We need a storage box for 100 closed microtubes, for labs that now keep their samples in cardboard boxes that go soggy and lose their lids. It has to take both common kinds: cryovials (12.4 mm body, cap up to 13.5, up to 49 high) and 1.5 or 2 mL snap-cap tubes (10.8 body, 13 rim, 39 to 41 high). A full set weighs about 400 g. People find tubes by row and column, so they must be able to tell where the count starts. They also want to read the caps with the box shut, and to have boxes in different colours per project.

It lives in a -80 °C freezer, in rack bays 155 mm wide, 175 deep and 60 high. On the bench people stack them five high, and the stack shouldn't creep apart. Boxes get wiped with 70% ethanol or dilute bleach and go through a 121 °C autoclave empty. It needn't be airtight, just keep splashes and frost off. Empty, keep it under 150 g.

The lid must stay with its box. It should stand open by itself while both hands are busy, and also go down flat out of the way. A gloved thumb should open it with less than 20 N, and a push of less than 25 N should shut it. If somebody picks up a full box by its top, it must not come open. We expect 100,000 a year, and I'd like to make it for under $1.50 each, packed, not counting tooling. How it's made and by whom is up to you.

**Design reasoning**

**A hundred caps in a 155 mm bay**

The largest cap is 13.5 mm across, so the pitch can't go below that. I take 13.6, in a 10 x 10 field. The bay would allow about 15 mm, which gives fingers some room between caps, but floor and top would then grow by (15/13.6)² = 1.22. That is plastic I pay for 100,000 times a year. The price of the tight pitch is that full-size caps stand only 0.1 mm apart, so a tube is lifted by the top of its cap.

A plate with round holes would hold the tubes too, but a plate standing above a floor is a second piece. Square cells moulded in one with floor and walls need only a straight pull. Each cell is 23 mm deep, which leaves 26 mm of a 49 mm vial and about 16 mm or more of a snap-cap tube above the dividers to grip. The cell is 13.1 mm wide below its flared mouth and, with 0.5° of draft, 12.7 at the floor, so a 12.4 vial has 0.3 mm left. The dividers are 0.5 mm thick under their ridged tops and 0.9 at the floor. They make up 18 x 137 x 23 x 0.7 mm, about 40 cm³ or 36 g. Doubling their thickness would take the box past 150 g.

Snap-cap tubes are loose in these cells. A shallow conical seat in each floor, 4 mm across and 0.4 deep, centres their tips so that they lean less.

Inside height is 50 mm over the floor for a 49 mm vial. It drops to 49.5 at one small spot, under the lid's gate dimple.

**Which plastic**

Polystyrene softens below 121 °C. Polycarbonate stands both temperatures and is tougher in the cold, but this box holds about 133 cm³ of plastic, and at 1.2 g/cm³ that makes 160 g. Polypropylene at 0.9 makes 120 g, stands ethanol, bleach and the autoclave, and costs less. Its weakness is that it is brittle at -80 °C. As drawn, the latch should warm a little before it is worked, but nobody can wait for that with frozen samples in hand. Before release the tab must be reshaped to bend with less strain and less force, and the lid needs a clear grade that is tougher in the cold, both settled by cycling latches at -80 °C; this may cost some holding force or clarity. The model doesn't yet have the reshaped tab or the tougher grade.

**Keeping the lid on**

The base is coloured and the lid clear, so they are two mouldings, and a one-piece box with a thin film hinge is out. A steel rod through knuckles would work, but it adds a piece and an assembly step against the $1.50. Instead the base carries two moulded pins, 3.5 mm thick and 108 mm apart, and the lid has two C-shaped hooks that snap over them. The mouth of each hook is 3.0 mm wide, so it spreads 0.5 mm once, at assembly. I estimate 2.2% strain there, to be tested. The bore is 3.8 mm, so the hook then runs free and no jaw stays strained in a shut box.

Hinges and latch go on the rear and front. They bring the depth to 155.3 mm, which suits the 175 mm direction of the bay and would not go into the 155 mm one.

To stand open, the lid must lean past its balance, which is at about 76°. Each hook has a toe that reaches 4.3 mm from the pin's axis, while the base's rear wall is 4.0 mm away. The toes meet the wall and the lid rests at about 110°. There it weighs 0.37 N with its centre some 43 mm behind the pins, a moment of 16 N mm. A deliberate push takes the toes past the wall, partly using up the pin's play, and the lid goes on to 182°, where its front rests on the bench. I estimate that the toes hold about 100 N mm, but a tenth of a millimetre changes this a good deal, so it needs samples.

**The front row**

A hinged lid doesn't come straight down. Its front skirt swings inward over the caps. The skirt's inner edge is 144.6 mm from the axis, and a 49 mm vial stands 21.4 mm above the axis, so at that height the edge is at √(144.6² - 21.4²) = 143.0 mm, further in than when shut. With the front wall as close as the side walls, the skirt would hit an upright cap by about 1 mm. I move the front wall out by 2 mm, which leaves 1 mm of clearance. The front cells run on to the wall, and a 0.8 mm thick spacer rib in each keeps its tube back.

**Shutting it**

A press-on rim would spread the hold over 555 mm of edge, where a small change in shrinkage changes the force. I prefer one spring that can be tuned: a tab 1.7 mm thick and 18.5 wide at its root, hanging in front of the skirt. Its barb catches 1 mm under a ledge on the base. The barb has a 40° ramp from upright for closing and a holding face 30° from level, so that a thumb can pull the tab outward or simply push up under its lip.

Two pegs beside the tab enter slots in the ends of the ledge before the barb touches, and steady the skirt while the tab bends. The ears round these slots also shield the tab from knocks at its sides, but its thumb lip stands out past them.

If the tab's root were rigid, 1 mm at the barb over 9.6 mm would strain it by 1.5 x 1.7 x 1 / 9.6² = 2.8%, too much for daily use. The tab hangs from a 2.2 mm bar on a 1.4 mm skirt, and both give, so the real strain is lower. Only cycling will show by how much.

The skirt lands on a shoulder 29 mm up. A 3 mm lip inside it enters a rebate in the lid with 0.25 mm of play, which centres the lid and makes a crooked path for frost and splashes. A gasket would add a piece and closing force, and nobody asks for a seal.

**Stacks and counting**

Under the base is a ridge 0.3 mm high, which sits in a panel sunk by the same amount in the lid below. Four full boxes weigh about 20 N. That load enters near the lid's border, close above the skirt, and goes down into the shoulder. On a skirt edge 0.4 mm wide it makes 20 / (555 x 0.4) = 0.1 MPa.

On the rear and left walls only, each divider runs on upward as a rib, with one more in the corner between them. They mark the first row and column.

**Two tools**

At 100,000 a year both pieces are injection moulded. The base parts at the shoulder, with a step down at the catch ledge. I put the pins' axis in that same plane, so each half of the mould forms half a pin and no slide is needed. The outer walls have 2° of draft. The gate is in a dimple under the middle of the floor and feeds the middle dividers.

The lid has 1° on its skirt and a gate in the rear border, off the part one reads through. A window above the barb lets the mould form the barb's top without a slide. The hooks' bores do need two side cores, and I accept those in place of a metal rod. Nothing is bought in.

Assembly is short. Mould both pieces, see that the gate stubs lie inside their dimples, and let them cool flat. Check the grid for short fill and the pins for flash. Set the base in a nest, hold the open lid with its hooks under the pins and press both hooks up until they snap. Swing the lid, latch it and bag the box.

**Against the brief**

- 100 tubes of both kinds: met for tubes standing upright. The closest place is at the sides and rear, where a 13.5 mm cap clears the skirt by 0.3 mm if its tube is centred. In its cell's play a vial can lean its cap about 0.75 mm outward, and the skirt then has to push it upright, which full rows must show. Snap caps go in with their hinges set diagonally. A conical tube set aslant, with its tip outside the seat, can still get under the skirt's edge and must be set straight. That stays open: the seats must be reshaped to catch every tip.
- Bay of 155 x 175 x 60: met, with 140 x 155.3 x 52.9 mm.
- Under 150 g: met, at about 120 g.
- Caps readable, colours, start of the count: met, by the clear lid, the separate base and the ribs. Whether caps stay readable through the tougher grade is still to be checked.
- -80 to 121 °C and cleaning: polypropylene suits the autoclave and the cleaners. Cold handling is to be tested and is the weak side: opening straight from the freezer is not met while the latch has to warm first. Autoclave the box with its lid lying flat, so that no spring is loaded.
- Splashes and frost: the lip sheds them but does not seal. To be tested.
- Lid stays on, stands open, lies flat: to be tested, as the hooks' hold is an estimate and the toes depend on tight sizes.
- Opening under 20 N, shutting under 25 N: at room temperature I estimate 6 to 7 N pulled out, 13 to 14 N pushed up and 15 to 19 N to shut. At -80 °C polypropylene is at least twice as stiff, which makes 12, 26 and 30 N or more. So with the tab as drawn, pushing up and shutting are not met in the cold, and the reshaped tab must cure that too. To be tested.
- Lifted full by the top: about 5 N, against an estimated 19 N or more to pull the latch open and 23 N to pull a hook off its pin. To be tested.
- Stack of five: the load is no problem. The 0.3 mm step is shallow, so its hold against creeping is to be tested.
- $1.50: not costed. Before release it needs prices for moulding, assembly and packing. Two pieces, thin walls, no metal and a base tool without slides all serve it.

One moulding risk remains. The dividers are 0.9 mm thick where they meet the 1.1 mm floor, which is thick enough to risk faint sink marks underneath, while their thin tops are the last to fill. A filling study has to settle both before the tools are cut.

design.py (build123d, millimetres) builds the pieces and their assembly, and ends with product, the parts list, where each made piece names the folder of its shop programs. Its other words: bodies: what moves as one, the first standing still; joins: how the copies of a body hold; joints: a tree, each at 0 in the pose drawn; holds_by: the pair that keeps a setting, or hand, or load; stops: copies that meet at the end of a range; followers: pushed along until they touch; order: each copy with the way it comes from, and how far; show: about six seconds of the product at work; limbs: a latch, tab or flap that bends as part of its piece; carries: the load of its use; yearly: how many are made in a year; spec: the ratings, loads, sizes and flows of such a product.

FILE: design.py
"""100-place microtube freezer box: a red base with its grid, and a clear lid that snaps onto two hinge pins."""

from math import cos, radians, sin, tan

from build123d import *


# Body
SIDE = 140  # where base and lid meet
HALF = SIDE / 2
SWING = 2  # added in front of the grid, where the skirt swings in over the caps as the lid shuts
FRONT = -HALF - SWING
CORNER_R = 5
SHOULDER_Z = 29  # the lid's edge lands here
INSIDE_H = 50  # over a cryovial of 49
BASE_DRAFT, DRAFT = 2, 1  # the base's outer walls; the lip and the lid
CORE_DRAFT = 0.5  # cells, ribs and slots
SHUT_OFF = 3  # draft where the cavity's steel passes the core's
WELL_D, WELL_H = 3.5, 0.5  # a dimple sinks each gate's stub

# Base
FOOT_H, FOOT_W, FOOT_PLAY = 0.3, 1.2, 0.4  # standing ridge, which sits in the panel of the lid below
FLOOR_T = 1.1
FLOOR_Z = FOOT_H + FLOOR_T
BOTTOM_R = 1
LIP_H, LIP_INSET = 3, 1

# Grid: each cell takes a 1.5 or 2 mL microtube, or a 12.4 cryovial with a cap to 13.5 (cryovial hole: 12.7 to 13.8 clear)
PLACES, PITCH = 10, 13.6
CELL, CELL_DEPTH = 13, 23
MOUTH = CELL + 0.1  # so that the draft leaves 12.7 at the floor
CELL_R = 0.5  # in the cell's corners
CREST_H, CREST_SLOPE = 0.4, 20  # the dividers end in a ridge that turns a tube's foot into the cell
SEAT_D, SEAT_H, SEAT_SLOPE = 4, 0.4, 20  # centres a conical tip, so that the tube leans little
GRID = (PLACES - 1) * PITCH + MOUTH
GRID_Z = FLOOR_Z + CELL_DEPTH
WALL = (SIDE - GRID) / 2
RIB_T, RIB_OUT, RIB_Z = 1, 3.5, 31  # one at each divider, on the rear and left walls
CORNER_RIB_IN = 1.8  # and one in the corner between them
SPACER_T, SPACER_LEAD = 0.8, 0.6  # a rib in each front cell keeps its tube out of the skirt's swing

# Lid: z = 0 at its edge
LID_WALL, LID_TOP = 1.4, 1.2
PANEL_INSET, PANEL_R = 6, 2  # the top is sunk by the height of a foot
CEILING_Z = FLOOR_Z + INSIDE_H - SHOULDER_Z
PANEL_Z = CEILING_Z + LID_TOP
LID_H, LID_R = PANEL_Z + FOOT_H, 1.8
GATE_Y = HALF - PANEL_INSET + WELL_D / 2 + 0.2  # in the thicker border behind the panel, off the window
RIM_PLAY = 0.25  # round and over the lip
RIM_LEAD, RIM_SLOPE = 0.35, 20  # the skirt's inner edge and the rebate's step slide over the lip and over leaning caps

# Motion, in degrees
OPEN, FLAT = 110, 182  # the lid as it stands, and lying on the bench
RELEASE = 8  # the tab, pulled clear of the ledge

# Hinges
HINGE_X, HINGE_OUT = 54, 4  # the axis lies in the shoulder's plane
HINGE_Y = HALF + HINGE_OUT
PIN_D, PIN_PLAY = 3.5, 0.3  # the hook runs free on its pin
LUG_T, LUG_R, LUG_SLOPE = 1.8, 2, 45
HOOK_W, HOOK_PLAY = 11, 0.3
ARM_T, ARM_R, ARM_GAP, GUSSET_T, GUSSET_H = 1.4, 0.8, 1.1, 1, 7  # tie the hook to the skirt above its rebate
HOOK_T, HOOK_MOUTH, HOOK_THROAT, HOOK_LEAD = 1.2, 3, 1.4, 30  # the lead-in starts HOOK_THROAT under the axis
HOOK_TURN = 50  # the mouth faces down and forward by this much
LUG_GAP = HOOK_W + 2 * HOOK_PLAY
BORE_R = (PIN_D + PIN_PLAY) / 2
HOOK_R = BORE_R + HOOK_T
# Detent: the open lid leans, past centre, with a toe of each hook on the base's wall; a push takes the toes past it, and the lid lies flat
TOE_R, TOE_PASS = 0.5, 0.3  # the pin's play takes half of TOE_PASS, and jaw, pin and wall give the rest
TOE_ANGLE = 31  # from straight down; the lid comes to rest 11 degrees before the toes point at the wall
TOE_ARM = HINGE_OUT + TOE_PASS - TOE_R

# Catch on the base
CATCH_W, CATCH_Z, CATCH_T, CATCH_R = 30, 26.2, 1.4, 0.4
LEDGE_OUT = 1.4  # its underside is square
EAR_W, EAR_OUT = 5.5, 4
EAR_X = (CATCH_W - EAR_W) / 2

# Latch on the lid: two pegs enter slots in the ears before the barb meets the ledge, and hold the skirt while the tab bends
PEG_W, PEG_T, PEG_DROP = 2.6, 2, 7
PEG_PLAY, PEG_SIDE_PLAY, PEG_LEAD, PEG_SLOPE = 0.2, 0.3, 1.5, 20
TAB_W = 18.5  # between the ears
TAB_T, TAB_PLAY, TAB_KNEE, TAB_R = 1.7, 0.3, 6, 2
THUMB_OUT, THUMB_DROP, THUMB_T = 4.5, 8.5, 1.2  # the tab's end flares out as a thumb lip
ROOT_Z, ROOT_T, ROOT_R = 6, 2.2, 0.5  # the bar that the tab hangs from
BARB_W, BARB_CATCH, BARB_LAND, BARB_PLAY = 6, 1, 0.4, 0.2
BARB_RAMP, BARB_BACK = 40, 30  # the lead-in from upright, and the holding face from level
TAB_Y = FRONT - LEDGE_OUT - TAB_PLAY  # inner face
BARB_Y = FRONT - LEDGE_OUT + BARB_CATCH
BARB_Z = CATCH_Z - BARB_PLAY - SHOULDER_Z  # holding face, under the ledge's edge


def lean(height, angle):
    """How far a face at this angle leans over this height."""
    return height * tan(radians(angle))


def outline(inset=0, radius=None):
    """The box's outline, moved inward."""
    with Locations((0, -SWING / 2)):
        RectangleRounded(SIDE - 2 * inset, SIDE + SWING - 2 * inset, radius or CORNER_R - inset)


def well(y, outside, inside):
    """Sinks a floor or top, whose faces lie at these heights, round its gate."""
    way = 1 if inside > outside else -1
    for z, mode in ((inside, Mode.ADD), (outside, Mode.SUBTRACT)):
        with Locations(Plane((0, y, z), z_dir=(0, 0, way))):
            Cone(WELL_D / 2, WELL_D / 3, WELL_H, align=(Align.CENTER, Align.CENTER, Align.MIN), mode=mode)


def cell(extra=0):
    """The room for one tube, longer by extra toward the front."""
    flare = lean(CREST_H, CREST_SLOPE)
    with BuildPart() as room:
        with BuildSketch(Plane((0, -extra / 2, GRID_Z), x_dir=(1, 0, 0), z_dir=(0, 0, -1))):
            RectangleRounded(MOUTH + 2 * flare, MOUTH + extra + 2 * flare, CELL_R + flare)
        extrude(amount=CREST_H, taper=CREST_SLOPE)
        extrude(room.faces().sort_by(Axis.Z)[0], amount=CELL_DEPTH - CREST_H, taper=CORE_DRAFT)
        fillet(room.faces().sort_by(Axis.Z)[0].edges(), CELL_R / 2)
    return room.part


def grid():
    """The dividers round the 100 cells; the front row runs on to the wall."""
    with BuildPart() as cells:
        with BuildSketch(Plane.XY.offset(GRID_Z)):
            outline(WALL - LIP_INSET / 2)
        extrude(amount=-CELL_DEPTH - FLOOR_T / 2)
        with Locations((0, PITCH / 2)), GridLocations(PITCH, PITCH, PLACES, PLACES - 1):
            add(cell(), mode=Mode.SUBTRACT)
        with Locations((0, (MOUTH - GRID) / 2)), GridLocations(PITCH, 0, PLACES, 1):
            add(cell(SWING), mode=Mode.SUBTRACT)
    return cells.part


def rib(thick, out, top):
    """A post that stands out from a wall at y = 0."""
    with BuildPart() as post:
        with BuildSketch(Plane.XY.offset(top)):
            with Locations((0, -out)):
                Rectangle(thick, out + thick / 2, align=(Align.CENTER, Align.MIN))
        extrude(amount=FLOOR_Z - top, taper=-CORE_DRAFT)
    return post.part


def spacer():
    """The rib in a front cell, up to the lip's top."""
    with BuildPart() as post:
        add(rib(SPACER_T, SWING - lean(SHOULDER_Z + LIP_H - GRID_Z, CORE_DRAFT), SHOULDER_Z + LIP_H))
        chamfer(post.edges().group_by(Axis.Z)[-1].sort_by(Axis.Y)[0], SPACER_LEAD)
    return post.part


def hinge_pin():
    """A pin between two lugs."""
    wall = HALF - LIP_INSET
    y, z = HINGE_Y + LUG_R * sin(radians(LUG_SLOPE)), SHOULDER_Z - LUG_R * cos(radians(LUG_SLOPE))  # the lug's underside leaves its boss here
    with BuildPart() as hinge:
        with BuildSketch(Plane.YZ.offset(LUG_GAP / 2)):
            Polygon((HINGE_Y, SHOULDER_Z), (wall, SHOULDER_Z), (wall, z - lean(y - wall, LUG_SLOPE)), (y, z), align=None)
            with Locations((HINGE_Y, SHOULDER_Z)):
                Circle(LUG_R)
        extrude(amount=LUG_T)
        mirror(about=Plane.YZ)
        with Locations((0, HINGE_Y, SHOULDER_Z)):
            Cylinder(PIN_D / 2, LUG_GAP, rotation=(0, 90, 0))
    return hinge.part


def catch():
    """The ledge that the barb hooks under, between two ears with a slot for each peg."""
    with BuildPart() as ledge:
        with BuildSketch(Plane.XY.offset(CATCH_Z)):
            with Locations((0, FRONT)):
                Rectangle(2 * EAR_X, 2 * LEDGE_OUT)
                with GridLocations(2 * EAR_X, 0, 2, 1):
                    SlotOverall(2 * EAR_OUT, EAR_W, rotation=90)
                    RectangleRounded(PEG_W + 2 * PEG_SIDE_PLAY, 2 * (PEG_T + 2 * PEG_PLAY), CATCH_R, mode=Mode.SUBTRACT)
        extrude(amount=CATCH_T)
        fillet(ledge.faces().sort_by(Axis.Z)[-1].edges(), CATCH_R)
        split(bisect_by=Plane.XZ.offset(-FRONT - LIP_INSET))
        with Locations((0, FRONT, CATCH_Z)):  # the wall is upright behind the catch
            Box(CATCH_W + 2, LIP_INSET, SHOULDER_Z - CATCH_Z, align=(Align.CENTER, Align.MIN, Align.MIN))
    return ledge.part


def make_base():
    with BuildPart() as base:
        # Tray with a stepped rim
        with BuildSketch(Plane.XY.offset(SHOULDER_Z)):
            outline()
        extrude(amount=FOOT_H - SHOULDER_Z, taper=BASE_DRAFT)
        fillet(base.faces().sort_by(Axis.Z)[0].edges(), BOTTOM_R)
        with BuildSketch(Plane.XY.offset(SHOULDER_Z)):
            outline(LIP_INSET)
        extrude(amount=LIP_H, taper=DRAFT)
        with BuildSketch(Plane.XY.offset(SHOULDER_Z + LIP_H)):
            outline(WALL - lean(SHOULDER_Z + LIP_H - GRID_Z, CORE_DRAFT))
        extrude(amount=FLOOR_Z - SHOULDER_Z - LIP_H, taper=CORE_DRAFT, mode=Mode.SUBTRACT)
        # Standing ridge
        with BuildSketch(Plane.XY.offset(FOOT_H)):
            outline(PANEL_INSET + FOOT_PLAY, PANEL_R)
            offset(amount=-FOOT_W, mode=Mode.SUBTRACT)
        extrude(amount=-FOOT_H)
        add(catch())
        with GridLocations(2 * HINGE_X, 0, 2, 1):
            add(hinge_pin())
        # Ribs on the rear and left walls and in their corner, and the front row's spacers
        with PolarLocations(0, 2, angular_range=180), Locations((0, GRID / 2)), GridLocations(PITCH, 0, PLACES - 1, 1):
            add(rib(RIB_T, RIB_OUT, RIB_Z))
        with Locations((CORNER_RIB_IN - GRID / 2, GRID / 2 - CORNER_RIB_IN)), Locations(Rot(0, 0, 45)), Locations((0, CORNER_RIB_IN)):
            add(rib(RIB_T, CORNER_RIB_IN, RIB_Z))
        with Locations((0, FRONT + WALL)), GridLocations(PITCH, 0, PLACES, 1):
            add(spacer(), rotation=(0, 0, 180))
        add(grid())
        with Locations((0, 0, FLOOR_Z)), GridLocations(PITCH, PITCH, PLACES, PLACES):
            Cone(SEAT_D / 2 - lean(SEAT_H, 90 - SEAT_SLOPE), SEAT_D / 2, SEAT_H, align=(Align.CENTER, Align.CENTER, Align.MAX), mode=Mode.SUBTRACT)
        well(0, FOOT_H, FLOOR_Z)
    return base.part


def mouth():
    """The hook's bore, throat and lead-in, which a side core forms from +x; the sizes hold in the hook's middle."""
    with BuildPart() as room:
        with BuildSketch(Plane.YZ.offset(HOOK_W / 2)):
            Circle(BORE_R)
            Rectangle(HOOK_MOUTH, HOOK_R, align=(Align.CENTER, Align.MAX))
            with Locations((0, -HOOK_THROAT)):
                Trapezoid(HOOK_MOUTH + 2 * lean(HOOK_R, HOOK_LEAD), HOOK_R, 90 - HOOK_LEAD, align=(Align.CENTER, Align.MAX))
            offset(amount=lean(HOOK_W / 2, CORE_DRAFT), kind=Kind.INTERSECTION)
        extrude(amount=-HOOK_W, taper=CORE_DRAFT)
    return room.part.rotate(Axis.X, -HOOK_TURN)


def hook():
    """A C whose outer jaw springs over the pin and reaches under it; y = 0 on its axis."""
    face, skirt = -HINGE_OUT - lean(GUSSET_H, DRAFT), -HINGE_OUT - LID_WALL / 3
    toe_y, toe_z = TOE_ARM * sin(radians(TOE_ANGLE)), -TOE_ARM * cos(radians(TOE_ANGLE))
    with BuildPart() as clip:
        with BuildSketch(Plane.YZ.offset(HOOK_W / 2)):
            Polygon((skirt, HOOK_R), (0, HOOK_R), (skirt, GUSSET_H), align=None)
        extrude(amount=-GUSSET_T)
        mirror(about=Plane.YZ)
        with BuildSketch(Plane.YZ) as section:
            # Arm, ring and toe
            Polygon((skirt, 0), (0, 0), (0, HOOK_R), (face, HOOK_R), (face, HOOK_R + 2 * ARM_R), (skirt, HOOK_R + 2 * ARM_R), align=None)
            fillet(section.vertices().group_by(Axis.Y)[1].sort_by(Axis.X)[0], ARM_R)
            Circle(HOOK_R)
            Polygon((0, 0), (0, -HOOK_R), (toe_y, toe_z - TOE_R), (toe_y + TOE_R, toe_z), (HOOK_R, 0), align=None)
            with Locations((toe_y, toe_z)):
                Circle(TOE_R)
            with Locations((ARM_GAP / 2 - HINGE_OUT, HOOK_R - ARM_T)):
                SlotOverall(2 * HOOK_R, ARM_GAP, rotation=90, align=(Align.MAX, Align.CENTER), mode=Mode.SUBTRACT)
        extrude(amount=HOOK_W / 2, both=True)
        add(mouth(), mode=Mode.SUBTRACT)
    return clip.part


def yoke():
    """Two pointed pegs, on ribs that a bar joins; the bar carries the tab."""
    with BuildPart() as frame:
        with BuildSketch(), Locations((0, FRONT - PEG_PLAY - PEG_T)):
            Rectangle(2 * EAR_X + PEG_W, PEG_T + PEG_PLAY + LID_WALL / 3, align=(Align.CENTER, Align.MIN))
        extrude(amount=ROOT_Z + ROOT_T, taper=DRAFT)
        fillet(frame.edges().group_by(Axis.Z)[-1].filter_by(Axis.Y), ROOT_T)
        with BuildPart(mode=Mode.SUBTRACT) as pocket:
            with BuildSketch(), Locations((0, FRONT)):
                Rectangle(2 * EAR_X - PEG_W, THUMB_OUT, align=(Align.CENTER, Align.MAX))
            extrude(amount=ROOT_Z, taper=SHUT_OFF)
            fillet(pocket.edges().group_by(Axis.Z)[-1], ROOT_R)
        with BuildSketch(), Locations((0, FRONT - PEG_PLAY - PEG_T / 2)), GridLocations(2 * EAR_X, 0, 2, 1):
            Rectangle(PEG_W, PEG_T)
        extrude(amount=PEG_LEAD - PEG_DROP, taper=CORE_DRAFT)
        extrude(frame.faces().group_by(Axis.Z)[0], amount=PEG_LEAD, taper=PEG_SLOPE)
    return frame.part


def window():
    """The opening in the bar, through which the mould forms the top of the barb."""
    top, heel, tip = ROOT_Z + 2 * ROOT_T, BARB_Z + lean(TAB_PLAY, BARB_BACK), BARB_Z - lean(LEDGE_OUT, BARB_BACK)
    back = lean(-tip, SHUT_OFF)  # under the skirt's edge, steel shuts on steel
    with BuildPart() as opening:
        with BuildSketch(Plane.YZ):
            Polygon((TAB_Y, heel), (FRONT - back, tip + lean(back, BARB_BACK)), (FRONT, 0), (FRONT + lean(top, DRAFT), top), (TAB_Y - lean(top - heel, CORE_DRAFT), top), align=None)
        extrude(amount=TAB_W / 2, both=True)
        with BuildSketch(Plane.XZ):
            wide = BARB_W / 2 + lean(top - tip, SHUT_OFF)
            Polygon((-BARB_W / 2, tip), (BARB_W / 2, tip), (wide, top), (-wide, top), align=None)
        extrude(amount=SIDE, mode=Mode.INTERSECT)
    return opening.part


def tab_outline():
    """The tab, seen from the front."""
    with Locations((0, ROOT_Z)):
        Trapezoid(TAB_W, ROOT_T, 90 - SHUT_OFF, align=(Align.CENTER, Align.MIN))
        Trapezoid(TAB_W, ROOT_Z + THUMB_DROP, 90 - SHUT_OFF, rotation=180, align=(Align.CENTER, Align.MIN))


def latch():
    """A springy tab that hangs in front of the skirt, with a barb on its inner face and a thumb lip at its end."""
    outer, top, end = TAB_Y - TAB_T, ROOT_Z + ROOT_T, TAB_Y - THUMB_OUT
    with BuildPart() as tab:
        with BuildSketch(Plane.YZ) as section:
            Polygon((FRONT - TAB_T / 2, top), (outer + lean(top, CORE_DRAFT), top), (outer - lean(TAB_KNEE, CORE_DRAFT), TAB_T / 2 - TAB_KNEE), (end, THUMB_T - THUMB_DROP),
                    (end, -THUMB_DROP), (end + TAB_T, -THUMB_DROP), (TAB_Y - lean(TAB_KNEE + BARB_Z, CORE_DRAFT), -TAB_KNEE),
                    (TAB_Y + lean(ROOT_Z - BARB_Z, CORE_DRAFT), ROOT_Z), (FRONT - TAB_T / 2, ROOT_Z), align=None)
            rows = section.vertices().group_by(Axis.Y)
            fillet([*rows[0], *rows[1], rows[-2].sort_by(Axis.X)[0]], ROOT_R)
            fillet(section.vertices().group_by(Axis.Y)[-1].sort_by(Axis.X)[0], TAB_T)
        extrude(amount=TAB_W / 2, both=True)
        with BuildSketch(Plane.XZ) as front:
            tab_outline()
            fillet(front.vertices().group_by(Axis.Y)[0], TAB_R)
        extrude(amount=SIDE, mode=Mode.INTERSECT)
        add(yoke())
        add(window(), mode=Mode.SUBTRACT)
        with BuildSketch(Plane.YZ):
            heel, crest = TAB_Y - TAB_T / 4, BARB_Z - lean(BARB_CATCH, BARB_BACK)
            Polygon((heel, crest + lean(BARB_Y - heel, BARB_BACK)), (heel, crest - BARB_LAND - lean(BARB_Y - heel, 90 - BARB_RAMP)), (BARB_Y, crest - BARB_LAND), (BARB_Y, crest), align=None)
        extrude(amount=BARB_W / 2, both=True)
    return tab.part


def make_lid():
    with BuildPart() as room:
        with BuildSketch():
            outline(LID_WALL)
        extrude(amount=CEILING_Z, taper=DRAFT)
        fillet(room.faces().sort_by(Axis.Z)[-1].edges(), LID_R - LID_TOP)
        # Rebate for the base's lip, with a slope at its mouth and at its step
        inset, depth = LIP_INSET - RIM_PLAY, LIP_H + RIM_PLAY
        with BuildSketch():
            outline(inset)
        extrude(amount=depth, taper=DRAFT)
        with BuildSketch():
            outline(inset - RIM_LEAD)
        extrude(amount=LIP_H, taper=RIM_SLOPE)
        with BuildSketch(Plane.XY.offset(depth)):
            outline(inset + lean(depth, DRAFT))
        extrude(amount=LIP_H, taper=RIM_SLOPE)
    with BuildPart() as lid:
        with BuildSketch():
            outline()
        extrude(amount=LID_H, taper=DRAFT)
        fillet(lid.faces().sort_by(Axis.Z)[-1].edges(), LID_R)
        add(room, mode=Mode.SUBTRACT)
        with BuildSketch(Plane.XY.offset(LID_H)):
            outline(PANEL_INSET, PANEL_R)
        extrude(amount=-FOOT_H, taper=RIM_SLOPE, mode=Mode.SUBTRACT)
        well(GATE_Y, LID_H, CEILING_Z)
        add(latch())
        right = Pos(HINGE_X, HINGE_Y) * hook()
        add(right)
        mirror(right, about=Plane.YZ)
    return lid.part


LID_PLACE = Pos(0, HINGE_Y, SHOULDER_Z) * Rot(-OPEN, 0, 0) * Pos(0, -HINGE_Y, 0)


def on_lid(x, y, z):
    """Where a point of the lid lies in the product."""
    return list((LID_PLACE * Pos(x, y, z)).position)


if __name__ == "__main__":
    assembly = Compound(children=[
        Location() * make_base(),  # Base-1
        LID_PLACE * make_lid(),  # Lid-1
    ])

SHUT, AJAR, BALANCE = -OPEN, 4 - OPEN, 76 - OPEN
TAB_END = on_lid(0, TAB_Y - THUMB_OUT + TAB_T, -THUMB_DROP)
LID_FRONT = on_lid(0, FRONT + LID_R + 1, LID_H)
PAIR = ["Lid-1", "Base-1"]

product = {
    "name": "100-place microtube freezer box",
    "yearly": 100000,
    "pieces": {
        "Base": {"folder": "base", "material": "PP", "finish": "translucent #fa5470 plastic"},
        "Lid": {"folder": "lid", "material": "PP", "finish": "clear"},
    },
    "bodies": {"base": ["Base-1"], "lid": ["Lid-1"]},
    "joins": [[*PAIR, "snap"]],  # the hooks snap over the pins and still turn on them
    "joints": [{"name": "lid", "type": "hinge", "on": "base", "moves": "lid", "at": [0, HINGE_Y, SHOULDER_Z], "axis": [-1, 0, 0],
                "range": [SHUT, FLAT - OPEN],  # it ends on the bench; in the air the lid swings a little further
                "holds_by": PAIR}],
    "limbs": [{"name": "latch", "of": "Lid-1", "box": [[-TAB_W / 2 - 0.5, TAB_Y - THUMB_OUT - 1, -THUMB_DROP - 1], [TAB_W / 2 + 0.5, BARB_Y + 0.02, ROOT_Z - ROOT_R]],
               "at": on_lid(0, TAB_Y - TAB_T / 2, ROOT_Z - ROOT_R), "axis": [-1, 0, 0], "range": [0, RELEASE]}],
    "followers": [{"joint": "latch", "between": ["latch", "Base-1"], "toward": -1}],
    "stops": [{"joint": "lid", "at": SHUT, "between": PAIR}],
    "order": [{"put": ["Base-1"]}, {"put": ["Lid-1"], "from": list(Vector(0, 0, 1).rotate(Axis.X, -OPEN - HOOK_TURN)), "travel": 12}],
    "show": [{"move": {"lid": AJAR}, "seconds": 1.5}, {"move": {"lid": SHUT}, "seconds": 1}, {"move": {"lid": AJAR}, "seconds": 1},
             {"move": {"lid": FLAT - OPEN}, "seconds": 1.8}, {"move": {"lid": 0}, "seconds": 1}],
    "carries": [{"on": ["Base-1"], "newtons": 4}],  # 100 filled tubes
    "spec": {
        "size": [SIDE, None, None], "grams": 120, "range_c": [-80, 121], "meets": ["water", "ethanol", "bleach", "autoclave"],
        "wetted": PAIR,  # by spills and cleaning only: the samples stay in their tubes
        "mates": [["Base-1", "cryovial hole"]],
        "acts": [
            {"act": "lift", "mate": "box", "from": 0, "to": 50, "grip": "Base-1", "at": [HALF, PITCH / 2, GRID_Z], "by": ["weight"],
             "curve": [[0, 0], [1, 1.2], [50, 1.2]], "source": "worked"},
            {"act": "pull latch tab out", "joint": "latch", "from": 0, "to": RELEASE, "grip": "Lid-1", "at": TAB_END, "hold": "Base-1", "by": ["latch"],
             "curve": [[0, 0], [1.1, 0.25], [6.2, 6.4], [RELEASE, 8.9]], "source": "worked"},
            {"act": "lid latch open", "joint": "lid", "from": SHUT, "to": AJAR, "grip": "latch", "at": TAB_END, "hold": "Base-1", "by": ["latch"],  # or by a thumb under the lip alone
             "curve": [[SHUT, 0.2], [SHUT + 0.1, 0.2], [SHUT + 0.3, 13], [SHUT + 0.35, 3], [SHUT + 0.9, 3], [SHUT + 1, -3], [SHUT + 1.5, 0.2], [AJAR, 0.2]], "source": "worked"},
            {"act": "swing lid open", "joint": "lid", "from": AJAR, "to": 0, "grip": "latch", "at": TAB_END, "hold": "Base-1", "by": ["weight"],
             "curve": [[AJAR, 0.2], [BALANCE, 0], [-5, -0.1], [0, 0]], "source": "worked"},
            {"act": "tube into hole", "mate": "cryovial", "from": 0, "to": CELL_DEPTH, "hold": "Base-1", "by": ["weight"],
             "curve": [[0, -0.03], [CELL_DEPTH, -0.03]], "source": "worked"},
            {"act": "tube from hole", "mate": "cryovial", "from": 0, "to": 35, "hold": "Base-1", "by": ["weight"],
             "curve": [[0, 0.03], [35, 0.03]], "source": "worked"},
            {"act": "swing lid shut", "joint": "lid", "from": 0, "to": AJAR, "grip": "Lid-1", "at": LID_FRONT, "hold": "Base-1", "by": ["weight"],
             "curve": [[0, 0], [-5, 0.1], [BALANCE, 0], [AJAR, -0.2]], "source": "worked"},
            {"act": "lid latch shut", "joint": "lid", "from": AJAR, "to": SHUT, "grip": "Lid-1", "at": LID_FRONT, "hold": "Base-1", "by": ["latch"],
             "curve": [[AJAR, -0.2], [SHUT + 1.5, -0.2], [SHUT + 1, 14.6], [SHUT + 0.9, 3], [SHUT + 0.35, 3], [SHUT + 0.3, -5], [SHUT + 0.1, -0.2], [SHUT, -0.2]], "source": "worked"},
            {"act": "push open lid flat", "joint": "lid", "from": 0, "to": FLAT - OPEN, "grip": "latch", "at": TAB_END, "hold": "Base-1", "by": [PAIR],
             "curve": [[0, 0], [11, 0.6], [18, 0.55], [26, -0.15], [FLAT - OPEN, -0.2]], "source": "worked"},
        ],
    },
}
